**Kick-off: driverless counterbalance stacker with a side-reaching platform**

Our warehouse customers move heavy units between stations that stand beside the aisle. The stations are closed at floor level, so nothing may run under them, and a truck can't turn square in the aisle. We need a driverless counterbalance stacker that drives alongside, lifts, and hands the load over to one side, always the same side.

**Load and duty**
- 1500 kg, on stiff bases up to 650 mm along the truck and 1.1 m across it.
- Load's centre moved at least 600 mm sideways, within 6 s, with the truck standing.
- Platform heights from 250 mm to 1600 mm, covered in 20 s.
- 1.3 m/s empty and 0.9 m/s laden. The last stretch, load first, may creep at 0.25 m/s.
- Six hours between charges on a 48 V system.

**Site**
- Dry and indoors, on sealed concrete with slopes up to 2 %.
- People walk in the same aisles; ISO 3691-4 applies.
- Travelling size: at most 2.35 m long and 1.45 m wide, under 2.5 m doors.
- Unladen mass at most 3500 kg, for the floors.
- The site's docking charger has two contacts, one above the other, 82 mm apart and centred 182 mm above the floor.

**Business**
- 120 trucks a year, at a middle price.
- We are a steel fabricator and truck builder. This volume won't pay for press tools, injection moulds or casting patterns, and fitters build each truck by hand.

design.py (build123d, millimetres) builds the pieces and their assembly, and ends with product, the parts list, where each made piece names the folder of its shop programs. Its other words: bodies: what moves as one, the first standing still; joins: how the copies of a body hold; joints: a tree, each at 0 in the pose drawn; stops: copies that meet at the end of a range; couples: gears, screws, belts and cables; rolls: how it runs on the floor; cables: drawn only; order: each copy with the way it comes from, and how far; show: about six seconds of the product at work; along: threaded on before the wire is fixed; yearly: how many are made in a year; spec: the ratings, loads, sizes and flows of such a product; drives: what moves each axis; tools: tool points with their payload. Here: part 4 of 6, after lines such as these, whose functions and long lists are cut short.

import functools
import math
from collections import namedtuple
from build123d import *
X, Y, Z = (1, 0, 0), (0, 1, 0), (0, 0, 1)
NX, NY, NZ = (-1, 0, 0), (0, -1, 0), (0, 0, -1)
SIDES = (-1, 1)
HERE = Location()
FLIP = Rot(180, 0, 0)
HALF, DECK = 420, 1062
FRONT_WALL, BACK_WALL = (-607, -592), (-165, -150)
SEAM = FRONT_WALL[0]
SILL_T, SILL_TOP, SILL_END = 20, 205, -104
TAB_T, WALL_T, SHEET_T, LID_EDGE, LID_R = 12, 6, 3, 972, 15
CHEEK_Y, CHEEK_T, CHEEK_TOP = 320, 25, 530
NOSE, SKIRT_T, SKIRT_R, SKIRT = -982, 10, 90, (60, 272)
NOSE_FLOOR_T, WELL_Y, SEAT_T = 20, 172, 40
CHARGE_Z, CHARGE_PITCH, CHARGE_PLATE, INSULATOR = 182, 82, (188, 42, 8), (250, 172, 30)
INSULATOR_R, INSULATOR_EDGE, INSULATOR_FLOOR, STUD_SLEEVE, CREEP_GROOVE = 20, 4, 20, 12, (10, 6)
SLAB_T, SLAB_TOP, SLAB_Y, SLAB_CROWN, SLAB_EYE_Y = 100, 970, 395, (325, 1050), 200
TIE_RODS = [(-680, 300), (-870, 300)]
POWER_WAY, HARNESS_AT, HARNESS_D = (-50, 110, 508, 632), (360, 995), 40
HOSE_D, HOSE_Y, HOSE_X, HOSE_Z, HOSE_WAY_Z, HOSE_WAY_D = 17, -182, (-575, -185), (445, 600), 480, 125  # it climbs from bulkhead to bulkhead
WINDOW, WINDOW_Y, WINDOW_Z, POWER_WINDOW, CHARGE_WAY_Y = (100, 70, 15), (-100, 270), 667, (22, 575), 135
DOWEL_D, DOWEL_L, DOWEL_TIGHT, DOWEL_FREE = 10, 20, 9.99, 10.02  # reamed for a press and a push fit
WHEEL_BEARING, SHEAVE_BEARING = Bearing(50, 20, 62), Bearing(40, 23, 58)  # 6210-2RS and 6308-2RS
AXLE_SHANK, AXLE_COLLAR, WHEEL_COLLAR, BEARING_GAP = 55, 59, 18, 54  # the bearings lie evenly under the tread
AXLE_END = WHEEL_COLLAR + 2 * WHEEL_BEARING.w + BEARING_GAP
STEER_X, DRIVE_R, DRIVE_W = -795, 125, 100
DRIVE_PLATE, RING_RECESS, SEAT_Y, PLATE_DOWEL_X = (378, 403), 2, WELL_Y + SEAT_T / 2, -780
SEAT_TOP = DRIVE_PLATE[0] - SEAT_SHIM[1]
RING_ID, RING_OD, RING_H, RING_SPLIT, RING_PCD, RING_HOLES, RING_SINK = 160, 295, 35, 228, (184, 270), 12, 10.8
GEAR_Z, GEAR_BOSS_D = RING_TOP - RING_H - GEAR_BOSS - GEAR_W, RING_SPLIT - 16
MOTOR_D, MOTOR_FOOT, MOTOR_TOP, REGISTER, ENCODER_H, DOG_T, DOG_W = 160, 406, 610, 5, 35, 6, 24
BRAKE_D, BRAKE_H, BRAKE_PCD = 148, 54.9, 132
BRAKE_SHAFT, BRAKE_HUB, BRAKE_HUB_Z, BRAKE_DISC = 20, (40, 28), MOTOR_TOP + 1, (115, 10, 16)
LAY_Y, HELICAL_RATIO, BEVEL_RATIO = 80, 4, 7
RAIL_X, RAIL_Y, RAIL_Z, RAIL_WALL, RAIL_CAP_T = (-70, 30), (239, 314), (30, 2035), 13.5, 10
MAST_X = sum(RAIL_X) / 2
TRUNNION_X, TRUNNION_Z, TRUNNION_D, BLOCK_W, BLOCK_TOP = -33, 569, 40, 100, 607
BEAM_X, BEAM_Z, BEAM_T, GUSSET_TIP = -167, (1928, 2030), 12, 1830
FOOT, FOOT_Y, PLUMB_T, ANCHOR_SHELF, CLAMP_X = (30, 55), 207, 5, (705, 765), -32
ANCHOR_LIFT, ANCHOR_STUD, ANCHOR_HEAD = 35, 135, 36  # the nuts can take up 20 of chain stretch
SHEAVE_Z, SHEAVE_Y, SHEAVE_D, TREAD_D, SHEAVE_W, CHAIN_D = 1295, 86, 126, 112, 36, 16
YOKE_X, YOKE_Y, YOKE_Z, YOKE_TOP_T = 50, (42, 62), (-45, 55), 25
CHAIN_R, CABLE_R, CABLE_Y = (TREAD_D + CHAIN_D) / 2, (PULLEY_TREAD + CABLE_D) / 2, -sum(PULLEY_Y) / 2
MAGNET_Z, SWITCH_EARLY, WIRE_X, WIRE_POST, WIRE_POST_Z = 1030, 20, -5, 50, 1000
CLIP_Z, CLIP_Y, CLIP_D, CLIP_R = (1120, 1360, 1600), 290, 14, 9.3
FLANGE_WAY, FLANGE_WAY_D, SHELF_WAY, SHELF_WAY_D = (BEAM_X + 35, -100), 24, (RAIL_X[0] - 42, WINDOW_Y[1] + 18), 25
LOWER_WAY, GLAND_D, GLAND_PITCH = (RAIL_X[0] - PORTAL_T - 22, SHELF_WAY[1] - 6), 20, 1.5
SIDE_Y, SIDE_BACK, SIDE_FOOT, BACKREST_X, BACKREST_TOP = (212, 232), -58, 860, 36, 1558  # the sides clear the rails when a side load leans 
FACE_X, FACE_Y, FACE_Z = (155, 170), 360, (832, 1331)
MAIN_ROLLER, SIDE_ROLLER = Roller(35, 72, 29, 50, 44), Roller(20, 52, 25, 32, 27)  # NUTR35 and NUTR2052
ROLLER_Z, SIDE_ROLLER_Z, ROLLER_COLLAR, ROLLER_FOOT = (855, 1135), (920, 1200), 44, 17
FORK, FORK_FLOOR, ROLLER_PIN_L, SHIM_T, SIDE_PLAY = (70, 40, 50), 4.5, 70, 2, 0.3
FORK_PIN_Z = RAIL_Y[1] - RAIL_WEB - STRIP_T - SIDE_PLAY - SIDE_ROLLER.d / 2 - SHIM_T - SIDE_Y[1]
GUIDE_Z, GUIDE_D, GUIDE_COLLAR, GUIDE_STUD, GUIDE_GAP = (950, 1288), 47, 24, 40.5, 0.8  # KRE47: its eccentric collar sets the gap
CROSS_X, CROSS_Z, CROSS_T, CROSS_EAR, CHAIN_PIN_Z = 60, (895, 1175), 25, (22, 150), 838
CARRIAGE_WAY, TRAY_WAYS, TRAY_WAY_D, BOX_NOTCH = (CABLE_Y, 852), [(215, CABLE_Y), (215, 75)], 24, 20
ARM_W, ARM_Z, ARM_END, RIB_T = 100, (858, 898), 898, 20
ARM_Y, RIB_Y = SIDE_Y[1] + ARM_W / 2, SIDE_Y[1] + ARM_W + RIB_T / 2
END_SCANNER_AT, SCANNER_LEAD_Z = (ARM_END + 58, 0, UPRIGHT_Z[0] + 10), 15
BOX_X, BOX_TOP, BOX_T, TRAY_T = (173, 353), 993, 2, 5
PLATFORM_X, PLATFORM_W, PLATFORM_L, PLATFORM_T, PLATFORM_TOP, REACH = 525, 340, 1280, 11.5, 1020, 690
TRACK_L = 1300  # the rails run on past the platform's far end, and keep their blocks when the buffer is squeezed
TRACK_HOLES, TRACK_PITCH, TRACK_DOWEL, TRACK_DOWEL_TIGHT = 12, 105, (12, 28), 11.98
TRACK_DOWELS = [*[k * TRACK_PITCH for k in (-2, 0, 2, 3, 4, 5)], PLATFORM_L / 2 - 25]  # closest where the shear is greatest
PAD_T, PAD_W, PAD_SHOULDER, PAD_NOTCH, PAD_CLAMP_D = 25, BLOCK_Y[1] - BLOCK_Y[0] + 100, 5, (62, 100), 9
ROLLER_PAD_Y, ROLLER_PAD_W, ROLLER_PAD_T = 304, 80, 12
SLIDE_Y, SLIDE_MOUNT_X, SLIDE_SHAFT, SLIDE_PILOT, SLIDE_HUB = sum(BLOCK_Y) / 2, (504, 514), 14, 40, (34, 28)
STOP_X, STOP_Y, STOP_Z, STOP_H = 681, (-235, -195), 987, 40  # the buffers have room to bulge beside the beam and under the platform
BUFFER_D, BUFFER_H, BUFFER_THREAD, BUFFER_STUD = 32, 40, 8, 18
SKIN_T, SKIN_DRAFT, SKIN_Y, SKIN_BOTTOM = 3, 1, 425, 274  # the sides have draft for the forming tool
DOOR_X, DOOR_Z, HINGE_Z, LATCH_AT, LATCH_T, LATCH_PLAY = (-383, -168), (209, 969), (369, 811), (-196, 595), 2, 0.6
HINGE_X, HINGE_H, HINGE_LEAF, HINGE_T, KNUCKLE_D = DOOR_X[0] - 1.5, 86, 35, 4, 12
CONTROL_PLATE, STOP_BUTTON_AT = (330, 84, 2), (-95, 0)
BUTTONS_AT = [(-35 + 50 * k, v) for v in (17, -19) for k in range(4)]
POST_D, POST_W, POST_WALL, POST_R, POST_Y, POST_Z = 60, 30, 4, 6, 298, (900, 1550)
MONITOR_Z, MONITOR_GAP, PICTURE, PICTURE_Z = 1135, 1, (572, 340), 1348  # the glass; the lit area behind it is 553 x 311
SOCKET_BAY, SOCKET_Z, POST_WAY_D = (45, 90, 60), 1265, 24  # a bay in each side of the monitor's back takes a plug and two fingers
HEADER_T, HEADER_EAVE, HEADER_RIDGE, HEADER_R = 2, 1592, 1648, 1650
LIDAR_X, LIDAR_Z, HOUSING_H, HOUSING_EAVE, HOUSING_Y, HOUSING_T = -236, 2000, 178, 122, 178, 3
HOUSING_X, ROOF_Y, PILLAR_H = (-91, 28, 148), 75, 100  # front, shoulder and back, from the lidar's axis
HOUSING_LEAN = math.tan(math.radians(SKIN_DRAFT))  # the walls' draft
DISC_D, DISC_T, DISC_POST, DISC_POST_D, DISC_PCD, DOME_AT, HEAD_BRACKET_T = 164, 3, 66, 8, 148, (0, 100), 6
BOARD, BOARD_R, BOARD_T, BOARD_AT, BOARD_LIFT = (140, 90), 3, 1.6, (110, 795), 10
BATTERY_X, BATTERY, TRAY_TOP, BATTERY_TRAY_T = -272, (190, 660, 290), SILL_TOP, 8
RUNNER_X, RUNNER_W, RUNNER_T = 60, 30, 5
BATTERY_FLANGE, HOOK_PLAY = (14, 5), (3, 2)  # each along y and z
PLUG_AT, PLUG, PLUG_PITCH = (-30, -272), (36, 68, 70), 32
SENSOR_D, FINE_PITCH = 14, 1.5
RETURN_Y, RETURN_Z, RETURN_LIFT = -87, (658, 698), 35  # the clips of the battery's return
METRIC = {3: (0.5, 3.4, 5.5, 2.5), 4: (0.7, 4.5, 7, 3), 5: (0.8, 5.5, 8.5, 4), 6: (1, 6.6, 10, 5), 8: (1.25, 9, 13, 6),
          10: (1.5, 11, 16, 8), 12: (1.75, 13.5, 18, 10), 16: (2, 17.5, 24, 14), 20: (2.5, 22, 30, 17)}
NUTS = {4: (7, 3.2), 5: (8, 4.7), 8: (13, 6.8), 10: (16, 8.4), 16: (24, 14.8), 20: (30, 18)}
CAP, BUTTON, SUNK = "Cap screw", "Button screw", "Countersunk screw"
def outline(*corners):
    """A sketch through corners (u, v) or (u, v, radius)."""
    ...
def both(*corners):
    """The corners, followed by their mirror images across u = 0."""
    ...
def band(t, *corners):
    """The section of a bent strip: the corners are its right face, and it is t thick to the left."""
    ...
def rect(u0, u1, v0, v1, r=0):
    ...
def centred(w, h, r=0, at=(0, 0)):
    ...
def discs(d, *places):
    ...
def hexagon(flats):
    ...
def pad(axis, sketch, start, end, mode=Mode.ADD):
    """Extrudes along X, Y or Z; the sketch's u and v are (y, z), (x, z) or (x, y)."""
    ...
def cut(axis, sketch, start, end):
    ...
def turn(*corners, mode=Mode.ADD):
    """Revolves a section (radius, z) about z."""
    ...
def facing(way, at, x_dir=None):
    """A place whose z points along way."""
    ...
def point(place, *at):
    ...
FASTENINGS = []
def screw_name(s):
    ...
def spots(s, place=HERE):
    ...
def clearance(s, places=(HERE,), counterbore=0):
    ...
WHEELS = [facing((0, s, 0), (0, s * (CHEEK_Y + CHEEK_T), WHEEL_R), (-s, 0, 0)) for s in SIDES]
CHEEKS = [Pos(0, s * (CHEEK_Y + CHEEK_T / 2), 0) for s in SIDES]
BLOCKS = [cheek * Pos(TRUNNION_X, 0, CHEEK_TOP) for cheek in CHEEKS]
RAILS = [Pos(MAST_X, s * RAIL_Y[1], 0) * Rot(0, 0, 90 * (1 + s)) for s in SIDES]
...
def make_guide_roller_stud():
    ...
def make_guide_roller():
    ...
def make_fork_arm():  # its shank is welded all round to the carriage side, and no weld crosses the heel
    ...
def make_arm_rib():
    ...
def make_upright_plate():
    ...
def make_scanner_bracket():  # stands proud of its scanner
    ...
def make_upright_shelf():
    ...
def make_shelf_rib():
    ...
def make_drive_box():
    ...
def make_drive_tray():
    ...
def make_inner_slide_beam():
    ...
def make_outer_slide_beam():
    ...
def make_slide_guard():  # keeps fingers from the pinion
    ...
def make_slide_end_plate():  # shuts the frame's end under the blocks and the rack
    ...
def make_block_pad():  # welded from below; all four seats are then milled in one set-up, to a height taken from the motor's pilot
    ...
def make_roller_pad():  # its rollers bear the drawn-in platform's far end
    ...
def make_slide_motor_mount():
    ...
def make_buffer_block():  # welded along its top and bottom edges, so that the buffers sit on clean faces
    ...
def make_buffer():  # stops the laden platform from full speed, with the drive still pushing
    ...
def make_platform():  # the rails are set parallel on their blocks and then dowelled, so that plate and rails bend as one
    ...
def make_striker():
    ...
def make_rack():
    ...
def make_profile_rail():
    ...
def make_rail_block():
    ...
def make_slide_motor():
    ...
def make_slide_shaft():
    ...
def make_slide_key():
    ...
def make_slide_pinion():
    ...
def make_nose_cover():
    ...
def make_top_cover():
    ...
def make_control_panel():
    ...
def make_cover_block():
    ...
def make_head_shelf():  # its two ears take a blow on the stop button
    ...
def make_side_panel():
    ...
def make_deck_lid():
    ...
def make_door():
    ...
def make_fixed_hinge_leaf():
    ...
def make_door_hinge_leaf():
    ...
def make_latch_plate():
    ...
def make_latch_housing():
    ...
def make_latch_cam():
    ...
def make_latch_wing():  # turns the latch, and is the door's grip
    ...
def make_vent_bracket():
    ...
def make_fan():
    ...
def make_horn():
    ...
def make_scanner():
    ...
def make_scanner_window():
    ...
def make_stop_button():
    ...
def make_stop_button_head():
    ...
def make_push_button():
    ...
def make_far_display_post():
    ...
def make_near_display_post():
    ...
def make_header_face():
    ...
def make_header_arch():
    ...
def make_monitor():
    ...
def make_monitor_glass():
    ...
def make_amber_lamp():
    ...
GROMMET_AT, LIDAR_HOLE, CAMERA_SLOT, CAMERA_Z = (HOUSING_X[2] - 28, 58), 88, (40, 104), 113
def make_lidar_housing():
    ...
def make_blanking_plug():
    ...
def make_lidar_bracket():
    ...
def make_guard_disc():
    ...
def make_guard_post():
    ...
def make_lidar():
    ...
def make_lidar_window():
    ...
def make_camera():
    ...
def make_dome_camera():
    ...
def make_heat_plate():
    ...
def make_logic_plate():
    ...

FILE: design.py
def make_distribution_board():
    with BuildPart() as p:
        pad(Z, centred(*BOARD, BOARD_R), 0, BOARD_T)
        cut(Z, discs(3.2, *[s[:2] for s in BOARD_SCREWS.seats]), 0, BOARD_T)
    return p.part


TERMINAL_H = 10
BOARD_PORTS, SOCKET_H = [(24 * (k - 2), s * 35) for s in SIDES for k in range(5)], 7


def terminals(unit):
    """The places of a unit's studs and sockets, by their names."""
    rows = [row.split() for row in unit.rows]
    return {name: (unit.w * ((k + 0.5) / len(row) - 0.5), (unit.d + 4) * ((len(rows) - 1) / 2 - n)) for n, row in enumerate(rows) for k, name in enumerate(row)}


def cased_unit(unit, fixing, fins=0):
    first = len(unit.rows) * (unit.d + 4) / 2 + 5
    pad(Z, centred(unit.w, unit.h, 3), 0, 4)
    pad(Z, centred(unit.w, unit.h - 30, 5), 4, unit.depth)
    for k in range(fins):
        cut(Z, centred(unit.w, 4, at=(0, (first + 9 * (k // 2)) * (-1) ** k)), unit.depth - 6, unit.depth)
    pad(Z, discs(unit.d, *terminals(unit).values()), unit.depth, unit.depth + TERMINAL_H)
    clearance(fixing)


def make_traction_controller():
    with BuildPart() as p:
        cased_unit(TRACTION, POWER_UNIT_SCREWS[0], 8)
    return p.part


def make_pump_controller():
    with BuildPart() as p:
        cased_unit(PUMP_DRIVE, POWER_UNIT_SCREWS[1], 6)
    return p.part


def make_servo_driver():
    with BuildPart() as p:
        cased_unit(SERVO_DRIVE, POWER_UNIT_SCREWS[2], 6)
    return p.part


def make_fuse_holder():
    with BuildPart() as p:
        cased_unit(FUSE, POWER_UNIT_SCREWS[3])
    return p.part


def make_contactor():
    with BuildPart() as p:
        cased_unit(CONTACTOR, POWER_UNIT_SCREWS[4])
    return p.part


def make_sense_fuse():
    with BuildPart() as p:
        cased_unit(SENSE_FUSE, POWER_UNIT_SCREWS[5])
    return p.part


def make_voltage_relay():
    with BuildPart() as p:
        cased_unit(VOLTAGE_RELAY, POWER_UNIT_SCREWS[6])
    return p.part


def make_brake_relay():
    with BuildPart() as p:
        cased_unit(BRAKE_RELAY, LOGIC_UNIT_SCREWS[5])
    return p.part


def make_carriage_module():
    with BuildPart() as p:
        cased_unit(CARRIAGE_MODULE, CARRIAGE_MODULE_SCREWS)
    return p.part


def make_computer():
    with BuildPart() as p:
        cased_unit(COMPUTER, LOGIC_UNIT_SCREWS[0], 8)
    return p.part


def make_safety_controller():
    with BuildPart() as p:
        cased_unit(SAFETY, LOGIC_UNIT_SCREWS[1])
    return p.part


def make_converter():
    with BuildPart() as p:
        cased_unit(CONVERTER, LOGIC_UNIT_SCREWS[2], 4)
    return p.part


def make_isolator():
    with BuildPart() as p:
        cased_unit(ISOLATOR, LOGIC_UNIT_SCREWS[3])
        pad(X, centred(12, 40, 4, (0, ISOLATOR.depth / 2)), ISOLATOR.w / 2, ISOLATOR.w / 2 + 22)
    return p.part


def make_radio():
    with BuildPart() as p:
        cased_unit(RADIO, RADIO_SCREWS)
    return p.part


def make_height_encoder():
    with BuildPart() as p:
        cased_unit(WIRE_ENCODER, WIRE_SCREWS)
    return p.part


def make_button_module():
    with BuildPart() as p:
        cased_unit(BUTTON_MODULE, MODULE_SCREWS)
    return p.part


def make_battery():
    keel, end = RUNNER_X - RUNNER_W / 2 - 0.5, BATTERY[1] / 2
    with BuildPart() as p:
        pad(Z, centred(*BATTERY[:2], 6), 0, BATTERY[2])
        pad(Z, outline(*both((keel, -end), (keel, end - 60), (keel - 15, end))), 0.5 - RUNNER_T, 0)
        pad(Z, rect(15 - BATTERY[0] / 2, BATTERY[0] / 2 - 15, -BATTERY[1] / 2 - 28, BATTERY[1] / 2 + BATTERY_FLANGE[0], 6), 0, BATTERY_FLANGE[1])
        pad(Z, centred(PLUG[0] + 8, PLUG[1] + 8, 8, PLUG_AT), BATTERY[2], BATTERY[2] + 20)
        cut(Z, centred(PLUG[0] + 0.1, PLUG[1] + 0.1, 4, PLUG_AT), BATTERY[2], BATTERY[2] + 20)
        pad(Z, band(8, *both((-60, -BATTERY[1] / 2), (-60, -BATTERY[1] / 2 - 35, 14))), 180, 195)  # handle
        clearance(BATTERY_SCREWS)
    return p.part


def make_battery_plug():
    with BuildPart() as p:
        pad(Z, centred(*PLUG[:2], 4, PLUG_AT), BATTERY[2], BATTERY[2] + PLUG[2])
    return p.part


# ---------------------------------------------------------------- standard parts
@functools.cache
def make_screw(kind, d, length):
    r, (_, _, head, flats) = d / 2, METRIC[d]
    crown = {CAP: [(r, 0), (head / 2, 0), (head / 2, 0.9 * d), (0.45 * head, d), (0, d)],
             BUTTON: [(r, 0), ({4: 3.8, 5: 4.75, 6: 5.25}.get(d, d), 0), (0.85 * d, 0.22 * d), (0.4 * d, 0.55 * d), (0, 0.55 * d)],
             SUNK: [(r, -0.62 * d), (1.12 * d, 0), (0, 0)]}[kind]
    with BuildPart() as p:
        turn((0, -length), (r - 0.1 * d, -length), (r, 0.1 * d - length), *crown)
        cut(Z, hexagon(flats if kind == CAP else {4: 2.5, 5: 3, 6: 4, 8: 5, 10: 6, 12: 8}[d]), crown[-1][1] - (0.55 if kind == CAP else 0.35) * d, crown[-1][1])
    return p.part


def make_nut(d, flats=None, height=None):
    with BuildPart() as p:
        pad(Z, hexagon(flats or NUTS[d][0]), 0, height or NUTS[d][1])
        cut(Z, discs(d), 0, height or NUTS[d][1])
    return p.part


def make_washer(bore, outside, t):
    with BuildPart() as p:
        turn((bore / 2, 0), (outside / 2, 0), (outside / 2, t), (bore / 2, t))
    return p.part


def make_dowel(d, length):
    r, lead = d / 2, d / 10
    with BuildPart() as p:
        turn((0, 0), (r - lead, 0), (r, lead), (r, length - lead), (r - lead, length), (0, length))
    return p.part


def make_standoff(d, flats, height, stud):
    with BuildPart() as p:
        pad(Z, hexagon(flats), 0, height)
        pad(Z, discs(d), -stud, 0)
        cut(Z, discs(d), height - 2.2 * d, height)
    return p.part


TIE_ROD_L = 765
STACK = [SKIRT[0] + NOSE_FLOOR_T + SLAB_T * (k + 0.5) for k in range(7)]
STACK_TOP = STACK[-1] + SLAB_T / 2


def make_tie_rod():
    with BuildPart() as p:
        pad(Z, discs(20), -TIE_ROD_L, 0)
    return p.part


def make_insert():
    with BuildPart() as p:
        turn((3, 0), (3.5, 0), (3.5, -12), (3, -12))
    return p.part


# ---------------------------------------------------------------- assembly
def pair(y, x=0, z=0):
    return [Pos(x, s * y, z) for s in SIDES]


def handed(z):
    """The same slab on both sides, turned over on one."""
    return [Pos(0, 0, z) * FLIP, Pos(0, 0, z)]


def seats(s, down=0):
    """Places along each screw of a set, down from its head."""
    return [spot * Pos(0, 0, -down) for place in s.places for spot in spots(s, place)]


def screwed(kind, d, length):
    return [spot * make_screw(kind, d, length) for s in FASTENINGS if s[:3] == (kind, d, length) for spot in seats(s)]


TURNS = [HERE, Rot(0, 0, 180)]
WHEEL_BEARINGS = [w * Pos(0, 0, z) for w in WHEELS for z in (WHEEL_COLLAR, AXLE_END - WHEEL_BEARING.w)]
SHEAVE_BEARINGS = [s * Pos(0, 0, -SHEAVE_BEARING.w / 2) for s in SHEAVES]
END_WASHERS = [spot for s in (AXLE_SCREWS, *PIN_SCREWS, ROLLER_SCREWS) for spot in seats(s)]
RODS = [Pos(x, s * y, 0) for s in SIDES for x, y in TIE_RODS]
BUFFERS = [facing((0, s, 0), (STOP_X, y, STOP_Z)) for s, y in zip(SIDES, STOP_Y)]
PANEL_TABS = [at * lie for hole, lie in zip(PANEL_HOLES, (Rot(0, 90, 0), HERE, HERE)) for at in pair(HALF - SHEET_T - WALL_T / 2, *hole)]

FORK_PINS = [fork * facing(X, (0, 0, FORK_PIN_Z)) for fork in FORKS]
TWIN_ROLLERS = [pin * Pos(0, 0, s * SIDE_ROLLER.w / 2) for pin in FORK_PINS for s in SIDES]
DOWELS = [at * Pos(0, 0, -DOWEL_L / 2) for at in pair(SEAT_Y, PLATE_DOWEL_X, SEAT_TOP) + BLOCKS]
RAIL_DOWELS = [PLATFORM * track * Pos(0, y, PLATFORM_T - TRACK_DOWEL[1]) for track in TRACKS for y in TRACK_DOWELS]
SEAT_SHIMS = [Pos(x, y, SEAT_TOP) * TURNS[y > 0] for x, y, _ in PLATE_BOLTS.seats]
BRAKE_SEAT = STEER * Pos(0, 0, BRAKE_HUB_Z)
END_PLATES = [Pos(PLATFORM_X, y, 0) for y in (SLIDE_Y - (PAD_W + WALL_T) / 2, ROLLER_PAD_Y + (ROLLER_PAD_W + WALL_T) / 2)]
STOP_BUTTON = CONTROLS * Pos(*STOP_BUTTON_AT, CONTROL_PLATE[2])
PUSH_BUTTONS = [CONTROLS * Pos(*at, CONTROL_PLATE[2]) for at in BUTTONS_AT]
BEHIND_PANEL = Pos(0, 0, -CONTROL_PLATE[2] - SKIN_T) * FLIP
BOX_POST_H = BOX_TOP - BOX_T - ARM_Z[1] - TRAY_T
STUD_GRIP = CHARGE_PLATE[2] + INSULATOR[2]
WINDOWS = [*[facing(X, (BACK_WALL[0], y, WINDOW_Z)) for y in WINDOW_Y], facing(NX, (FRONT_WALL[1], *POWER_WINDOW))]
HARNESS_HOLES = [*[facing(NX, (FRONT_WALL[1], *at)) for at in (*both(HARNESS_AT), (HOSE_Y, HOSE_Z[0]))], facing(X, (BACK_WALL[0], HOSE_Y, HOSE_Z[1]))]
GLANDS = [Pos(MAST_X - CABLE_R, CABLE_Y, ANCHOR_SHELF[1]), facing(NX, (FACE_X[0], *CARRIAGE_WAY)), facing(NX, (ARM_END, 0, END_SCANNER_AT[2] + SCANNER_LEAD_Z))]
ANCHOR_NUTS = [-ANCHOR_LIFT, *[ANCHOR_SHELF[0] - ANCHOR_SHELF[1] - ANCHOR_LIFT - k * NUTS[16][1] for k in (1, 2)]]

if __name__ == "__main__":
    assembly = Compound(children=[
        HERE * make_front_bulkhead(),  # Front bulkhead-1
        HERE * make_back_bulkhead(),  # Back bulkhead-1
        HERE * make_floor(),  # Floor-1
        *[at * make_sill() for at in pair(HALF - SILL_T / 2)],  # Sill
        HERE * make_door_wall(),  # Door wall-1
        HERE * make_side_wall(),  # Side wall-1
        HERE * make_axle_beam(),  # Axle beam-1
        *[at * make_cheek() for at in CHEEKS],  # Cheek
        *[at * make_mudguard() for at in WHEELS],  # Mudguard
        HERE * make_skirt(),  # Skirt-1
        *[at * make_nose_floor() for at in handed(SKIRT[0] + NOSE_FLOOR_T / 2)],  # Nose floor
        *[at * make_cover_tab() for at in pair(GROOVE_SCREWS.seats[1][1])],  # Cover tab
        *[at * make_panel_tab() for at in PANEL_TABS],  # Panel tab
        HERE * make_latch_keeper(),  # Latch keeper-1
        BATTERY_PLACE * make_battery_tray(),  # Battery tray-1
        *[BATTERY_PLACE * at * make_battery_hook() for at in RUNNERS],  # Battery hook
        *[BATTERY_PLACE * at * make_battery_runner() for at in RUNNERS],  # Battery runner
        HERE * make_bumper(),  # Bumper-1
        HERE * make_safety_edge(),  # Safety edge-1
        HERE * make_front_counterweight(),  # Front counterweight-1
        HERE * make_rear_counterweight(),  # Rear counterweight-1
        *[at * make_bottom_counterweight() for at in handed(STACK[0])],  # Bottom counterweight
        *[at * make_lower_counterweight() for z in STACK[1:4] for at in handed(z)],  # Lower counterweight
        *[at * make_upper_counterweight() for z in STACK[4:] for at in handed(z)],  # Upper counterweight
        *[at * Pos(0, 0, SKIRT[0] + TIE_ROD_L) * make_tie_rod() for at in RODS],  # Tie rod
        *[at * Pos(0, 0, STACK_TOP) * make_washer(21, 37, 3) for at in RODS],  # Tie rod washer
        *[at * Pos(0, 0, STACK_TOP + 3 + k * NUTS[20][1]) * make_nut(20) for k in range(2) for at in RODS],  # Tie rod nut
        CHARGER * make_charging_insulator(),  # Charging insulator-1
        DOCK_SWITCH * make_limit_switch(),  # Dock switch-1
        *[CHARGER * at * make_charging_plate() for at in CHARGE_PLATES],  # Charging plate
        *[at * make_washer(6.4, 18, 1.6) for at in seats(INSULATOR_SCREWS, 1.6)],  # Insulator washer
        *[at * make_washer(8.4, STUD_SLEEVE, INSULATOR[2]) for at in seats(CHARGE_SCREWS, STUD_GRIP)],  # Terminal sleeve
        *[at * make_washer(8.4, 24, 2) for at in seats(CHARGE_SCREWS, STUD_GRIP + 2)],  # Terminal washer
        *[at * FLIP * make_nut(8) for k in range(2) for at in seats(CHARGE_SCREWS, STUD_GRIP + 2 + k * NUTS[8][1])],  # Terminal nut
        *[at * make_grommet() for at in WINDOWS],  # Grommet
        *[at * make_round_grommet(HARNESS_D, FRONT_WALL[1] - SEAM) for at in HARNESS_HOLES],  # Harness grommet
        HERE * make_earthing_strap(),  # Earthing strap-1
        *[at * make_stub_axle() for at in WHEELS],  # Stub axle
        *[at * make_wheel_hub() for at in WHEELS],  # Wheel hub
        *[at * make_hub_cap() for at in WHEELS],  # Hub cap
        *[at * make_load_tyre() for at in WHEELS],  # Load tyre
        *[at * make_bearing_inner_ring(WHEEL_BEARING) for at in WHEEL_BEARINGS],  # Wheel bearing inner ring
        *[at * make_bearing_outer_ring(WHEEL_BEARING) for at in WHEEL_BEARINGS],  # Wheel bearing outer ring
        *[at * Pos(0, 0, WHEEL_COLLAR + WHEEL_BEARING.w) * make_bearing_spacer() for at in WHEELS],  # Bearing spacer
        *[at * make_end_washer() for at in END_WASHERS],  # End washer
        *[at * make_drive_seat() for at in pair(SEAT_Y)],  # Drive seat
        *[at * make_seat_shim() for at in SEAT_SHIMS],  # Seat shim
        *[at * make_dowel(DOWEL_D, DOWEL_L) for at in DOWELS],  # Dowel
        HERE * make_drive_plate(),  # Drive plate-1
        *[at * make_steering_stop() for at in pair(RING_SPLIT / 2 + 12, STEER_X - DOG_W / 2 - 22, DRIVE_PLATE[1])],  # Steering stop
        STEER * make_slewing_outer_ring(),  # Slewing outer ring-1
        STEER * make_slewing_inner_ring(),  # Slewing inner ring-1
        STEER * Pos(0, 0, GEAR_Z) * make_steering_gear(),  # Steering gear-1
        STEER * make_steering_dog(),  # Steering dog-1
        STEER_MOTOR * make_steering_motor(),  # Steering motor-1
        STEER_ENCODER * make_steering_encoder(),  # Steering encoder-1
        PINIONS[0] * make_steering_shaft(),  # Steering shaft-1
        PINIONS[1] * make_steering_shaft(),  # Encoder shaft-1
        *[at * make_steering_key() for at in PINIONS],  # Steering key
        *[at * make_steering_pinion() for at in PINIONS],  # Steering pinion
        *[at * make_washer(6.4, 25, 1.5) for at in seats(PINION_SCREWS, 1.5) + seats(SLIDE_PINION_SCREW, 1.5)],  # Pinion washer
        STEER * make_drive_gearbox(),  # Drive gearbox-1
        STEER * make_gearbox_pinion(),  # Gearbox pinion-1
        STEER * Pos(0, LAY_Y, 0) * make_gearbox_layshaft(),  # Gearbox layshaft-1
        HUB * make_gearbox_output(),  # Gearbox output-1
        HUB * make_drive_wheel(),  # Drive wheel-1
        STEER * make_traction_motor(),  # Traction motor-1
        STEER * make_traction_rotor(),  # Traction rotor-1
        STEER * make_traction_brake(),  # Traction brake-1
        BRAKE_SEAT * make_brake_hub(),  # Brake hub-1
        BRAKE_SEAT * make_brake_key(),  # Brake key-1
        BRAKE_SEAT * Pos(0, 0, BRAKE_HUB[1]) * make_external_circlip_ring(),  # Brake circlip-1
        STEER * make_traction_encoder(),  # Traction encoder-1
        PACK * make_power_pack(),  # Power pack-1
        RAILS[0] * make_mast_rail(),  # Mast rail-1
        RAILS[1] * make_switch_rail(),  # Switch rail-1
        *[at * make_wear_strip() for at in RAILS],  # Wear strip
        *[at * make_rail_cap() for at in RAILS],  # Rail cap
        *[facing((0, s, 0), (TRUNNION_X, s * RAIL_Y[1], TRUNNION_Z)) * make_trunnion() for s in SIDES],  # Trunnion
        *[at * make_trunnion_block() for at in BLOCKS],  # Trunnion block
        HERE * make_top_beam(),  # Top beam-1
        *[at * Pos(0, 0, BLOCK_TOP - CHEEK_TOP) * make_grease_nipple_nipple() for at in BLOCKS],  # Grease nipple
        Pos(0, 0, BEAM_Z[1] - BEAM_T) * make_top_flange(),  # Top flange-1
        Pos(0, 0, BEAM_Z[0]) * make_lower_flange(),  # Lower flange-1
        HERE * make_portal_plate(),  # Portal plate-1
        HERE * make_mid_tie(),  # Mid tie-1
        *[at * make_round_grommet(FLANGE_WAY_D, BEAM_T) for at in (Pos(*FLANGE_WAY, BEAM_Z[1] - BEAM_T), Pos(*LOWER_WAY, BEAM_Z[0]))],  # Flange grommet
        Pos(*SHELF_WAY, ANCHOR_SHELF[0]) * make_round_grommet(SHELF_WAY_D, ANCHOR_SHELF[1] - ANCHOR_SHELF[0]),  # Shelf grommet-1
        *[at * make_cable_gland() for at in GLANDS],  # Cable gland
        *[at * make_cable_clip() for at in CLIPS],  # Cable clip
        *[at * make_standoff(5, 8, RETURN_LIFT, 8) for at in seats(CLIP_SCREWS, RETURN_LIFT + 1.6)[len(CLIP_Z):]],  # Clip standoff
        *[at * make_mast_gusset() for at in pair(RAIL_Y[1] - BEAM_T / 2)],  # Mast gusset
        HERE * make_foot_tie(),  # Foot tie-1
        HERE * make_mast_shim(),  # Mast shim-1
        HERE * make_foot_plate(),  # Foot plate-1
        HERE * make_anchor_shelf(),  # Anchor shelf-1
        HERE * make_cylinder_clamp(),  # Cylinder clamp-1
        Pos(MAST_X, 0, FOOT[1]) * make_lift_cylinder(),  # Lift cylinder-1
        Pos(MAST_X, PORT_Y, FOOT[1] + PORT_TOP) * make_pressure_sensor(),  # Pressure sensor-1
        HEAD * make_piston_rod(),  # Piston rod-1
        HEAD * make_yoke_top(),  # Yoke top-1
        *[HEAD * at * make_yoke_cheek() for at in TURNS[::-1]],  # Yoke cheek
        *[HEAD * at * make_yoke_web() for at in TURNS],  # Yoke web
        HEAD * make_cable_keeper(),  # Cable keeper-1
        PINS[0] * make_long_sheave_pin(),  # Long sheave pin-1
        PINS[1] * make_short_sheave_pin(),  # Short sheave pin-1
        *[at * make_chain_sheave() for at in SHEAVES],  # Chain sheave
        *[at * make_bearing_inner_ring(SHEAVE_BEARING) for at in SHEAVE_BEARINGS],  # Bearing inner ring
        *[at * make_bearing_outer_ring(SHEAVE_BEARING) for at in SHEAVE_BEARINGS],  # Bearing outer ring
        *[at * Pos(0, 0, SHEAVE_BEARING.w / 2) * make_circlip() for at in SHEAVES],  # Circlip
        PINS[0] * make_pulley_sleeve(),  # Pulley sleeve-1
        PINS[0] * make_cable_pulley(),  # Cable pulley-1
        *[at * make_chain_anchor() for at in ANCHORS],  # Chain anchor
        *[at * Pos(0, 0, z) * make_nut(16) for z in ANCHOR_NUTS for at in ANCHORS],  # Anchor nut
        *[at * make_chain_clevis() for at in CHAIN_ENDS],  # Chain clevis
        *[at * FLIP * make_nut(10, height=11.4) for at in seats(CHAIN_PINS, 24)],  # Clevis nut
        *[at * make_limit_switch() for at in SWITCHES[:2]],  # Limit switch
        SWITCHES[2] * make_limit_switch(20),  # Home switch-1
        *[at * make_limit_switch(20) for at in PATH_SENSORS],  # Path sensor
        LOAD_SENSOR * make_limit_switch(20),  # Load sensor-1
        *[at * make_limit_switch() for at in STRAIN_SCREWS.places],  # Strain sensor
        HERE * make_switch_magnet(),  # Switch magnet-1
        *[at * make_carriage_side() for at in pair(sum(SIDE_Y) / 2)],  # Carriage side
        HERE * make_carriage_plate(),  # Carriage plate-1
        HERE * make_carriage_web(),  # Carriage web-1
        HERE * make_backrest_bar(),  # Backrest bar-1
        *[Pos(0, 0, z) * make_cross_bar() for z in CROSS_Z],  # Cross bar
        HERE * make_cable_guide(),  # Cable guide-1
        WIRE_HOOK * make_standoff(6, 10, WIRE_POST, 15),  # Wire standoff-1
        WIRE_HOOK * Pos(0, 0, WIRE_POST) * make_washer(6.4, 12, 1.6),  # Wire washer-1
        *[at * make_chain_lug() for at in pair(SHEAVE_Y)],  # Chain lug
        *[at * make_roller_stub() for at in ROLLERS],  # Roller stub
        *[at * Pos(0, 0, ROLLER_FOOT) * make_roller_inner_ring() for at in ROLLERS],  # Roller inner ring
        *[at * Pos(0, 0, ROLLER_FOOT) * make_main_roller() for at in ROLLERS],  # Main roller
        *[at * make_roller_fork() for at in FORKS],  # Roller fork
        *[at * make_fork_shim() for at in FORKS],  # Fork shim
        *[at * Pos(0, 0, -ROLLER_PIN_L / 2) * make_dowel(SIDE_ROLLER.bore, ROLLER_PIN_L) for at in FORK_PINS],  # Roller pin
        *[at * Pos(0, 0, -SIDE_ROLLER.w / 2) * make_side_roller_ring() for at in TWIN_ROLLERS],  # Side roller ring
        *[at * Pos(0, 0, -SIDE_ROLLER.w / 2) * make_side_roller() for at in TWIN_ROLLERS],  # Side roller
        *[at * make_guide_roller_stud() for at in GUIDES],  # Guide roller stud
        *[at * make_guide_roller() for at in GUIDES],  # Guide roller
        *[at * Pos(0, 0, SIDE_Y[0] - SIDE_Y[1]) * FLIP * make_nut(20) for at in GUIDES],  # Guide roller nut
        *[at * make_fork_arm() for at in ARMS],  # Fork arm
        *[at * make_arm_rib() for at in pair(RIB_Y)],  # Arm rib
        HERE * make_upright_plate(),  # Upright plate-1
        HERE * make_upright_shelf(),  # Upright shelf-1
        HERE * make_scanner_bracket(),  # Scanner bracket-1
        *[at * make_shelf_rib() for at in ARMS],  # Shelf rib
        HERE * make_drive_box(),  # Drive box-1
        HERE * make_drive_tray(),  # Drive tray-1
        *[Pos(*at, ARM_Z[1]) * make_round_grommet(TRAY_WAY_D, TRAY_T) for at in TRAY_WAYS],  # Tray grommet
        *[at * make_standoff(6, 10, BOX_POST_H, 15) for at in seats(BOX_SCREWS, BOX_T + BOX_POST_H)],  # Box standoff
        HERE * make_inner_slide_beam(),  # Inner slide beam-1
        HERE * make_outer_slide_beam(),  # Outer slide beam-1
        HERE * make_slide_guard(),  # Slide guard-1
        PAD * make_block_pad(),  # Block pad-1
        ROLLER_PAD * make_roller_pad(),  # Roller pad-1
        *[at * make_slide_end_plate() for at in END_PLATES],  # Slide end plate
        SLIDE_MOTOR * make_slide_motor_mount(),  # Slide motor mount-1
        HERE * make_buffer_block(),  # Buffer block-1
        *[at * make_buffer() for at in BUFFERS],  # Buffer
        PLATFORM * make_platform(),  # Platform-1
        *[at * make_striker() for at in STRIKERS],  # Striker
        PLATFORM * RACK * make_rack(),  # Rack-1
        *[PLATFORM * at * make_profile_rail() for at in TRACKS],  # Profile rail
        *[at * make_dowel(*TRACK_DOWEL) for at in RAIL_DOWELS],  # Rail dowel
        *[at * make_rail_block() for at in BLOCK_SCREWS.places],  # Rail block
        SLIDE_MOTOR * make_slide_motor(),  # Slide motor-1
        SLIDE_PINION * make_slide_shaft(),  # Slide shaft-1
        SLIDE_PINION * make_slide_key(),  # Slide key-1
        SLIDE_PINION * make_slide_pinion(),  # Slide pinion-1
        HERE * make_nose_cover(),  # Nose cover-1
        HERE * make_top_cover(),  # Top cover-1
        CONTROLS * make_control_panel(),  # Control panel-1
        *[at * BEHIND_PANEL * make_nut(4) for at in seats(CONTROL_SCREWS)],  # Control panel nut
        STOP_BUTTON * make_stop_button(),  # Stop button-1
        STOP_BUTTON * make_stop_button_head(),  # Stop button head-1
        STOP_BUTTON * BEHIND_PANEL * make_nut(22, 27, 3),  # Stop button nut-1
        *[at * make_push_button() for at in PUSH_BUTTONS],  # Push button
        *[at * BEHIND_PANEL * make_nut(16, 19, 2.5) for at in PUSH_BUTTONS],  # Push button nut
        *[at * make_cover_block() for at in COVER_BLOCKS],  # Cover block
        *[at * make_insert() for at in seats(COVER_SCREWS, FRONT_WALL[1] - SEAM)],  # Insert
        HERE * make_head_shelf(),  # Head shelf-1

        *[at * make_side_panel() for at in pair(HALF - SHEET_T / 2)],  # Side panel
        HERE * make_deck_lid(),  # Deck lid-1
        HERE * make_door(),  # Door-1
        *[at * make_fixed_hinge_leaf() for at in HINGES],  # Fixed hinge leaf
        *[at * make_door_hinge_leaf() for at in HINGES],  # Door hinge leaf
        *[at * FLIP * make_nut(5, height=6.2) for at in seats(HINGE_SCREWS[1], HINGE_T + SHEET_T)],  # Hinge nut
        LATCH * make_latch_plate(),  # Latch plate-1
        LATCH * make_latch_housing(),  # Latch housing-1
        LATCH * make_latch_cam(),  # Latch cam-1
        LATCH * make_latch_wing(),  # Latch wing-1
        *[at * make_vent_bracket() for at in VENTS],  # Vent bracket
        VENTS[1] * make_fan(),  # Fan-1
        VENTS[0] * make_horn(),  # Horn-1
        *[at * make_scanner() for at in SCANNERS],  # Safety scanner
        *[at * make_scanner_window() for at in SCANNERS],  # Scanner window
        POSTS[0] * make_near_display_post(),  # Near display post-1
        POSTS[1] * make_far_display_post(),  # Far display post-1
        *[at * facing(NY, (0, POST_WALL - POST_W / 2, SOCKET_Z)) * make_round_grommet(POST_WAY_D, POST_WALL) for at in POSTS],  # Post grommet
        *[Pos(x, 0, 0) * make_header_face() for x in (SEAM - POST_D, SEAM - HEADER_T)],  # Header face
        Pos(SEAM - POST_D, 0, 0) * make_header_arch(),  # Header arch-1
        HERE * make_monitor(),  # Monitor-1
        HERE * make_monitor_glass(),  # Monitor glass-1
        *[at * make_washer(5.3, 10, MONITOR_GAP) for at in seats(MONITOR_SCREWS, POST_WALL + MONITOR_GAP)],  # Monitor washer
        *[at * make_amber_lamp() for at in LAMPS],  # Amber lamp
        LIDAR * make_lidar_bracket(),  # Lidar bracket-1
        LIDAR * make_lidar_housing(),  # Lidar housing-1
        LIDAR * facing(NY, (GROMMET_AT[0], GROMMET_AT[1] * HOUSING_LEAN - HOUSING_Y, GROMMET_AT[1])) * make_blanking_plug(),  # Blanking plug-1
        LIDAR * make_guard_disc(),  # Guard disc-1
        *[LIDAR * Pos(*at) * make_guard_post() for at in DISC_POSTS],  # Guard post
        *[at * make_standoff(5, 8, PILLAR_H, 8) for at in seats(LIDAR_SCREWS, PILLAR_H + 4)],  # Lidar standoff
        LIDAR * make_lidar(),  # Lidar-1
        LIDAR * make_lidar_window(),  # Lidar window-1
        LIDAR * make_camera(),  # Camera-1
        LIDAR * Pos(*DOME_AT) * make_dome_camera(),  # Dome camera-1
        RADIO.places[0] * make_radio(),  # Radio-1
        HERE * make_heat_plate(),  # Heat plate-1
        HERE * make_logic_plate(),  # Logic plate-1
        BOARD_PLACE * make_distribution_board(),  # Distribution board-1
        *[at * make_standoff(3, 5.5, BOARD_LIFT, 6) for at in seats(BOARD_SCREWS, BOARD_T + BOARD_LIFT)],  # Board standoff
        TRACTION.places[0] * make_traction_controller(),  # Traction controller-1
        PUMP_DRIVE.places[0] * make_pump_controller(),  # Pump controller-1
        *[at * make_servo_driver() for at in SERVO_DRIVE.places],  # Servo driver
        FUSE.places[0] * make_fuse_holder(),  # Main fuse-1
        FUSE.places[1] * make_fuse_holder(),  # Servo fuse-1
        FUSE.places[2] * make_fuse_holder(),  # Logic fuse-1
        *[at * make_contactor() for at in CONTACTOR.places],  # Contactor
        SENSE_FUSE.places[0] * make_sense_fuse(),  # Sense fuse-1
        VOLTAGE_RELAY.places[0] * make_voltage_relay(),  # Voltage relay-1
        BRAKE_RELAY.places[0] * make_brake_relay(),  # Brake relay-1
        CARRIAGE_MODULE.places[0] * make_carriage_module(),  # Carriage module-1
        COMPUTER.places[0] * make_computer(),  # Computer-1
        SAFETY.places[0] * make_safety_controller(),  # Safety controller-1
        CONVERTER.places[0] * make_converter(),  # Converter-1
        ISOLATOR.places[0] * make_isolator(),  # Isolator-1
        WIRE_ENCODER.places[0] * make_height_encoder(),  # Height encoder-1
        BUTTON_MODULE.places[0] * make_button_module(),  # Button module-1
        BATTERY_PLACE * make_battery(),  # Battery-1
        BATTERY_PLACE * make_battery_plug(),  # Battery plug-1
        *screwed(BUTTON, 4, 10),  # Button screw M4x10
        *screwed(BUTTON, 5, 8),  # Button screw M5x8
        *screwed(BUTTON, 5, 10),  # Button screw M5x10
        *screwed(BUTTON, 5, 12),  # Button screw M5x12
        *screwed(BUTTON, 5, 16),  # Button screw M5x16
        *screwed(BUTTON, 6, 12),  # Button screw M6x12
        *screwed(CAP, 3, 6),  # Cap screw M3x6
        *screwed(CAP, 4, 20),  # Cap screw M4x20
        *screwed(CAP, 4, 30),  # Cap screw M4x30
        *screwed(CAP, 5, 10),  # Cap screw M5x10 with thread lock
        *screwed(CAP, 5, 20),  # Cap screw M5x20
        *screwed(CAP, 5, 30),  # Cap screw M5x30
        *screwed(CAP, 6, 16),  # Cap screw M6x16 with thread lock
        *screwed(CAP, 6, 25),  # Cap screw M6x25
        *screwed(CAP, 6, 30),  # Cap screw M6x30
        *screwed(CAP, 6, 65),  # Cap screw M6x65
        *screwed(CAP, 8, 16),  # Cap screw M8x16 with thread lock
        *screwed(CAP, 8, 20),  # Cap screw M8x20
        *screwed(CAP, 8, 25),  # Cap screw M8x25
        *screwed(CAP, 8, 30),  # Cap screw M8x30
        *screwed(CAP, 10, 25),  # Cap screw M10x25 with thread lock
        *screwed(CAP, 10, 40),  # Cap screw M10x40
        *screwed(CAP, 10, 110),  # Cap screw M10x110
        *screwed(CAP, 12, 25),  # Cap screw M12x25 with thread lock
        *screwed(CAP, 12, 70),  # Cap screw M12x70
        *screwed(CAP, 12, 100),  # Cap screw M12x100
        *screwed(CAP, 16, 50),  # Cap screw M16x50
        *screwed(CAP, 20, 150),  # Cap screw M20x150
        *screwed(SUNK, 4, 12),  # Countersunk screw M4x12 with thread lock
        *screwed(SUNK, 4, 20),  # Countersunk screw M4x20
        *screwed(SUNK, 5, 16),  # Countersunk screw M5x16
        *screwed(SUNK, 5, 20),  # Countersunk screw M5x20
        *screwed(SUNK, 6, 20),  # Countersunk screw M6x20
        *screwed(SUNK, 8, 25),  # Countersunk screw M8x25 with thread lock
        *screwed(SUNK, 8, 60),  # Countersunk screw M8x60
        *screwed(SUNK, 10, 35),  # Countersunk screw M10x35
        *screwed(SUNK, 12, 30),  # Countersunk screw M12x30 with thread lock
        *screwed(SUNK, 12, 35),  # Countersunk screw M12x35
        *screwed(SUNK, 12, 50),  # Countersunk screw M12x50
    ])


# ---------------------------------------------------------------- bill of materials
PLATE, MILD, ALUMINIUM, ACETAL = "structural steel S355", "mild steel S235", "aluminium 5052-H32", "acetal (POM)"
BLACK, GREY, DARK, YELLOW = "#1b1b1d paint", "#6e6e75 paint", "#3a3a3d paint", "#d9b922 paint"
ZINC, STEEL, CASED = "zinc steel", "steel", "black plastic"


def made(material, finish, *pieces):
    return {piece: {"folder": piece.lower().replace(" ", "_"), "material": material, "finish": finish} for piece in pieces}


def unit(name, finish, grams, material="steel", **more):
    return {"bought": name, "finish": finish, "material": material, "grams": grams, **more}


def thread(d, start, end, male=False, pitch=None):
    return {"male": male, "d": d, "pitch": pitch or METRIC[d][0], "from": list(start), "to": list(end)}


def holes(s, grip, places=(HERE,), depth=None):
    """The tapped holes of a bought unit that a set of screws goes into, grip under their heads."""
    end = grip + depth if depth else s.length + 2 * METRIC[s.d][0]
    return [thread(s.d, point(spot, 0, 0, -grip), point(spot, 0, 0, -end)) for place in places for spot in spots(s, place)]


def axial(d, low, high, male=False, pitch=None):
    return thread(d, (0, 0, high), (0, 0, low), male, pitch)


def standoff(d, height, stud, grams):
    return unit(f"male-female hexagon standoff M{d} x {height} + {stud}", ZINC, grams, threads=[axial(d, -stud, 0, True), axial(d, height - 2.2 * d, height)])


BEARING, AXLE_BEARING = "deep groove ball bearing 6308-2RS, 40 x 90 x 23", "deep groove ball bearing 6210-2RS, 50 x 90 x 20"
RING = "sealed crossed roller slewing ring 160 x 295 x 35, 12 plain holes in each ring"
STEER_UNIT = "servo motor 48 V 400 W 3000 rpm with encoder and 35:1 planetary gearbox"
ANGLE_UNIT = "absolute multiturn safety encoder 58, PL d, CANopen Safety, two bus sockets, on a bearing flange"
GEARBOX = "helical and bevel wheel gearbox 28:1, oil bath, taper roller bearings, lip seals"
MOTOR = "AC traction motor 48 V 2.5 kW 3200 rpm, with keyed brake shaft"
BRAKE = "spring-applied brake 32 N m, 24 V, 148 x 54.9, hub bored 20 with keyway, tapped for an encoder"
PACK_UNIT = "hydraulic power pack 48 V 3 kW, 9 L/min, 160 bar, with relief, check, holding and lowering valves and 3.2 L tank"
CYLINDER = "single-acting hydraulic cylinder, bore 60, rod 40, stroke 800, 160 bar, with hose burst valve"
YOKE_ROLLER, SMALL_YOKE_ROLLER = "yoke track roller bearing NUTR35, 35 x 72 x 29", "yoke track roller bearing NUTR2052, 20 x 52 x 25"
FOLLOWER = "stud track roller KRE47 with eccentric collar, sealed"
BATTERY_UNIT = "lithium iron phosphate battery 51.2 V 100 Ah with BMS protection, CAN, thermistor, 250 A fuse and keyed 320 A plug"
GUIDEWAY = f"profile rail guide size 45, {TRACK_L} long, tapped M12 from the base, with two blocks of 77 kN"
SLIDE_UNIT = "servo motor 48 V 400 W 3000 rpm with absolute encoder, 1.3 N m brake and 40:1 planetary gearbox"
HINGE, LOCK, STOP = "screw-on hinge 86 x 70", "quarter-turn latch with wing knob", "emergency stop button 22 mm, two NC contacts"
MONITOR, SCANNER = "25 inch touch monitor 24 V 35 W, case 594 wide, two recessed M12 sockets", "navigation lidar 360 degrees, 24 V 12 W"
SAFETY_SCANNER = "safety laser scanner 270 degrees, PL d, 5 m field, 24 V 5 W"
SCREW_FINISH = {screw_name(CHARGE_SCREWS): "brass", screw_name(CAP_SCREWS): GREY, screw_name(BLOCK_BOLTS): ZINC, screw_name(BEAM_TIE_SCREWS): ZINC}

PIECES = {
    **made(PLATE, BLACK, "Front bulkhead", "Back bulkhead", "Floor", "Sill", "Axle beam", "Cheek", "Nose floor", "Cover tab", "Latch keeper", "Battery hook", "Stub axle",
           "Drive plate", "Steering stop", "Mast rail", "Switch rail", "Rail cap", "Trunnion", "Trunnion block", "Top beam", "Top flange", "Mast gusset", "Foot tie",
           "Foot plate", "Anchor shelf", "Yoke top", "Yoke cheek", "Yoke web", "Long sheave pin", "Short sheave pin", "Carriage side", "Carriage plate", "Carriage web", "Roller stub",
           "Backrest bar", "Cross bar", "Chain lug", "Fork arm", "Arm rib", "Inner slide beam", "Outer slide beam", "Block pad", "Slide end plate",
           "Slide motor mount", "Buffer block", "Drive seat", "Lower flange", "Portal plate", "Mid tie", "Cable keeper", "Cable guide", "Roller pad"),
    **made(PLATE, "#29292b paint", "Platform", "Striker"),
    **made(MILD, BLACK, "Door wall", "Side wall", "Mudguard", "Skirt", "Panel tab", "Battery tray", "Bumper", "Front counterweight", "Rear counterweight",
           "Bottom counterweight", "Lower counterweight", "Upper counterweight", "Cylinder clamp", "Side panel", "Deck lid", "Door", "Latch plate", "Slide guard", "Lidar bracket"),
    **made(MILD, GREY, "Upright plate", "Upright shelf", "Shelf rib", "Scanner bracket", "Drive box", "Hub cap", "Guard disc"),
    **made(MILD, DARK, "Near display post", "Far display post", "Header face", "Header arch"),
    **made(MILD, ZINC, "End washer", "Pulley sleeve", "Drive tray", "Head shelf", "Vent bracket", "Bearing spacer", "Mast shim", "Fork shim", "Seat shim"),
    **made(PLATE, YELLOW, "Wheel hub"),
    **made(PLATE, ZINC, "Steering dog"),
    **made(PLATE, "blackened steel", "Roller fork"),
    **made("wear steel 450 HB", BLACK, "Wear strip"),
    **made("steel C45", "blackened steel", "Steering gear", "Steering pinion", "Slide pinion", "Rack"),
    **made("alloy steel 42CrMo4", ZINC, "Chain sheave"),
    **made("aluminium 6061-T6", "aluminium", "Guard post"),
    **made(ALUMINIUM, "aluminium", "Heat plate", "Logic plate"),
    **made(ALUMINIUM, BLACK, "Control panel"),
    **made("brass C260", "brass", "Charging plate"),
    **made(ACETAL, "#5c5c60 plastic", "Charging insulator", "Cable pulley"),
    **made(ACETAL, CASED, "Battery runner"),
    **made("ABS", "#ececee plastic", "Nose cover", "Cover block", "Lidar housing"),
    **made("ABS", "#353538 plastic", "Top cover"),
    **made("FR4", "green", "Distribution board"),
    "Safety edge": unit("pressure-sensitive safety edge 25 x 15, self-adhesive", "black rubber", 700, "rubber EPDM"),
    "Earthing strap": unit("conductive rubber earthing strap", "black rubber", 15, "rubber"),
    "Load tyre": unit("NDI polyurethane tread 230 x 120, 95 Shore A, 2350 kg rolling, 3500 kg standing, bonded to the hub", "#d9b922 plastic", 2400, "polyurethane"),
    "Wheel bearing inner ring": unit(AXLE_BEARING, STEEL, 165),
    "Wheel bearing outer ring": unit(AXLE_BEARING, STEEL, 295),
    "Bearing inner ring": unit(BEARING, STEEL, 230),
    "Bearing outer ring": unit(BEARING, STEEL, 400),
    "Slewing outer ring": unit(RING, STEEL, 6600),
    "Slewing inner ring": unit(RING, STEEL, 4900),
    "Steering motor": unit(STEER_UNIT, CASED, 4300),
    "Steering shaft": unit(STEER_UNIT, STEEL, 300, threads=holes(PINION_SCREWS, 2)),
    "Steering encoder": unit(ANGLE_UNIT, "aluminium", 900, "aluminium"),
    "Encoder shaft": unit(ANGLE_UNIT, STEEL, 300, threads=holes(PINION_SCREWS, 2)),
    "Steering key": unit("parallel key DIN 6885 A 6 x 6 x 25", STEEL, 7),
    "Slide key": unit("parallel key DIN 6885 A 5 x 5 x 25", STEEL, 5),
    "Insulator washer": unit("large washer ISO7093 M6, 18 x 1.6", "blackened steel", 3),
    "Terminal washer": unit("large washer ISO7093 M8, 24 x 2", "brass", 7, "brass"),
    "Terminal sleeve": unit("round spacer M8 x 30, bore 8.4, outside 12", "brass", 15, "brass"),
    "Grommet": unit("rubber edge grommet 100 x 70", "black rubber", 45, "rubber"),
    "Harness grommet": unit("rubber grommet for a 40 hole in 15 plate", "black rubber", 12, "rubber"),
    "Flange grommet": unit("rubber grommet for a 24 hole in 12 plate", "black rubber", 6, "rubber"),
    "Shelf grommet": unit("rubber grommet for a 25 hole in 60 plate", "black rubber", 14, "rubber"),
    "Tray grommet": unit("rubber grommet for a 24 hole in 5 plate", "black rubber", 4, "rubber"),
    "Post grommet": unit("rubber grommet for a 24 hole in 4 plate", "black rubber", 4, "rubber"),
    "Cable gland": unit("cable gland M20 x 1.5, cable 7 to 13 mm, nylon, IP68", CASED, 11, "PA6", threads=[axial(GLAND_D, -8, 0, True, GLAND_PITCH)]),
    "Cable clip": unit("P-clip 14 mm, band 12 wide, rubber-lined steel, M5", "blackened steel", 8),
    "Pinion washer": unit("penny washer M6, 25 x 1.5", ZINC, 5),
    "Drive gearbox": unit(GEARBOX, DARK, 21000, "cast iron", threads=holes(MOTOR_SCREWS, MOTOR_FOOT + DOG_T - GEAR_Z, depth=18)),
    "Gearbox pinion": unit(GEARBOX, STEEL, 250),
    "Gearbox layshaft": unit(GEARBOX, STEEL, 2200),
    "Gearbox output": unit(GEARBOX, STEEL, 3800, threads=holes(WHEEL_BOLTS, 10, depth=18)),
    "Drive wheel": unit("NDI polyurethane drive wheel 250 x 100, 95 Shore A, 2000 kg at 6 km/h, five bolts", "#b8602a plastic", 10300),
    "Traction motor": unit(MOTOR, "aluminium", 17000, threads=holes(BRAKE_SCREWS, BRAKE_H)),
    "Traction rotor": unit(MOTOR, STEEL, 9000),
    "Traction brake": unit(BRAKE, DARK, 3800, threads=holes(ENCODER_SCREWS, 3)),
    "Brake hub": unit(BRAKE, STEEL, 400),
    "Brake key": unit("parallel key DIN 6885 A 6 x 6 x 25", STEEL, 7),
    "Brake circlip": unit("shaft circlip DIN 471 20 x 1.2, groove 19 x 1.3", "blackened steel", 1.3, "spring steel"),
    "Traction encoder": unit("hollow-shaft incremental safety encoder 24 V, PL d, with clamp ring and two outputs", CASED, 250, "aluminium"),
    "Power pack": unit(PACK_UNIT, DARK, 19000),
    "Lift cylinder": unit(CYLINDER, BLACK, 11700, threads=[axial(12, 0, 13), thread(SENSOR_D, (0, PORT_Y, PORT_TOP), (0, PORT_Y, PORT_TOP - 13), pitch=FINE_PITCH)]),
    "Pressure sensor": unit("two-channel pressure transmitter 250 bar, PL d, 24 V, M14 x 1.5", "stainless steel", 110, "stainless steel", threads=[axial(SENSOR_D, -10, 0, True, FINE_PITCH)]),
    "Grease nipple": unit("grease nipple M6, DIN 71412 A, straight", ZINC, 3.1, "zinc steel", threads=[thread(GREASE_NIPPLE_D, (0, 0, -GREASE_NIPPLE_DEEP), (0, 0, 0), True)]),
    "Piston rod": unit(CYLINDER, "blackened steel", 9000, threads=holes(ROD_SCREW, YOKE_TOP_T)),
    "Circlip": unit("bore circlip DIN 472 90 x 3, groove 93.5 x 3.15", "blackened steel", 36, "spring steel"),
    "Chain anchor": unit("leaf chain anchor bolt M16 for BL534", ZINC, 370, threads=[axial(16, -ANCHOR_STUD, 0, True)]),
    "Chain clevis": unit("leaf chain clevis for BL534", ZINC, 70),
    "Limit switch": unit("magnetic limit switch 24 V", CASED, 40, "PA6"),
    "Home switch": unit("inductive proximity switch 24 V, 6 mm range", CASED, 55, "PA6"),
    "Dock switch": unit("coded magnetic safety switch 24 V, two channels, 50 mm range", CASED, 45, "PA6"),
    "Path sensor": unit("laser distance sensor 24 V, 1.5 m range, with test input", CASED, 60, "PA6"),
    "Load sensor": unit("diffuse photoelectric sensor 24 V, 0.7 m range", CASED, 55, "PA6"),
    "Strain sensor": unit("bolt-on strain sensor 24 V, two channels, 750 microstrain", "stainless steel", 120, "stainless steel"),
    "Switch magnet": unit("actuating magnet in a plastic case", CASED, 30, "PA6"),
    "Roller inner ring": unit(YOKE_ROLLER, STEEL, 150),
    "Main roller": unit(YOKE_ROLLER, STEEL, 480),
    "Side roller ring": unit(SMALL_YOKE_ROLLER, STEEL, 65),
    "Side roller": unit(SMALL_YOKE_ROLLER, STEEL, 255),
    "Guide roller stud": unit(FOLLOWER, STEEL, 240, threads=[axial(20, -GUIDE_STUD, -19.5, True, 1.5)]),
    "Guide roller": unit(FOLLOWER, STEEL, 190),
    "Box standoff": standoff(6, BOX_POST_H, 15, 58),
    "Wire standoff": standoff(6, WIRE_POST, 15, 33),
    "Lidar standoff": standoff(5, PILLAR_H, 8, 42),
    "Clip standoff": standoff(5, RETURN_LIFT, 8, 14),
    "Board standoff": standoff(3, BOARD_LIFT, 6, 2),
    "Buffer": unit("solid polyurethane buffer 32 x 40, 90 Shore A, 40 J at 13 mm, with M8 stud", "black rubber", 55, "rubber PU", threads=[axial(BUFFER_THREAD, -BUFFER_STUD, 0, True)]),
    "Profile rail": unit(GUIDEWAY, "blackened steel", 13500, threads=holes(TRACK_SCREWS, PLATFORM_T)),
    "Rail block": unit(GUIDEWAY, STEEL, 2730, threads=holes(BLOCK_SCREWS, PAD_T, depth=17)),
    "Slide motor": unit(SLIDE_UNIT, CASED, 3600, threads=holes(SLIDE_MOTOR_SCREWS, SLIDE_MOUNT_X[1] - SLIDE_MOUNT_X[0])),
    "Slide shaft": unit(SLIDE_UNIT, STEEL, 140, threads=holes(PINION_SCREWS, 2)),
    "Stop button": unit(STOP, CASED, 40, "PA6", threads=[axial(22, -16, 0, True, 1.5)]),
    "Stop button head": unit(STOP, "#c8281e plastic", 15, "PA6"),
    "Stop button nut": unit("thin panel nut M22x1.5", "brass", 6, "brass", threads=[axial(22, 0, 3, pitch=1.5)]),
    "Push button": unit("lit push button 16 mm, 24 V", "chrome", 14, "stainless steel", threads=[axial(16, -15, 0, True, 1)]),
    "Push button nut": unit("thin panel nut M16x1", "brass", 2, "brass", threads=[axial(16, 0, 2.5, pitch=1)]),
    "Fixed hinge leaf": unit(HINGE, BLACK, 110),
    "Door hinge leaf": unit(HINGE, BLACK, 100),
    "Latch housing": unit(LOCK, ZINC, 80, "zinc", threads=holes(LATCH_SCREWS, SHEET_T + LATCH_T, depth=11)),
    "Latch cam": unit(LOCK, "chrome", 30),
    "Latch wing": unit(LOCK, CASED, 5, "PA6"),
    "Fan": unit("fan 80 x 25 with finger guard, 24 V 3 W", CASED, 90, "PBT"),
    "Horn": unit("warning horn 24 V 5 W", CASED, 150, "ABS"),
    "Safety scanner": unit(SAFETY_SCANNER, DARK, 560, "aluminium"),
    "Scanner window": unit(SAFETY_SCANNER, "#5a2c14 plastic", 110, "PC"),
    "Monitor": unit(MONITOR, DARK, 7000, "aluminium", threads=holes(MONITOR_SCREWS, POST_WALL + MONITOR_GAP, POSTS)),
    "Monitor glass": unit(MONITOR, "#0e1a2a plastic", 1200, "glass"),
    "Amber lamp": unit("amber LED signal lamp 24 V 3 W", "#d9861a plastic", 110, "PC"),
    "Blanking plug": unit("snap-in hole plug 16", CASED, 2, "LDPE"),
    "Lidar": unit(SCANNER, DARK, 650, "aluminium"),
    "Lidar window": unit(SCANNER, "#d0281e plastic", 150, "PC"),
    "Camera": unit("depth camera, Ethernet, 24 V 4 W", CASED, 260, "aluminium"),
    "Dome camera": unit("dome camera, Ethernet, 24 V 3 W", "#55555a paint", 220, "aluminium", threads=holes(DOME_SCREWS, HEAD_BRACKET_T, [Pos(-DOME_AT[0], -DOME_AT[1], 0)])),
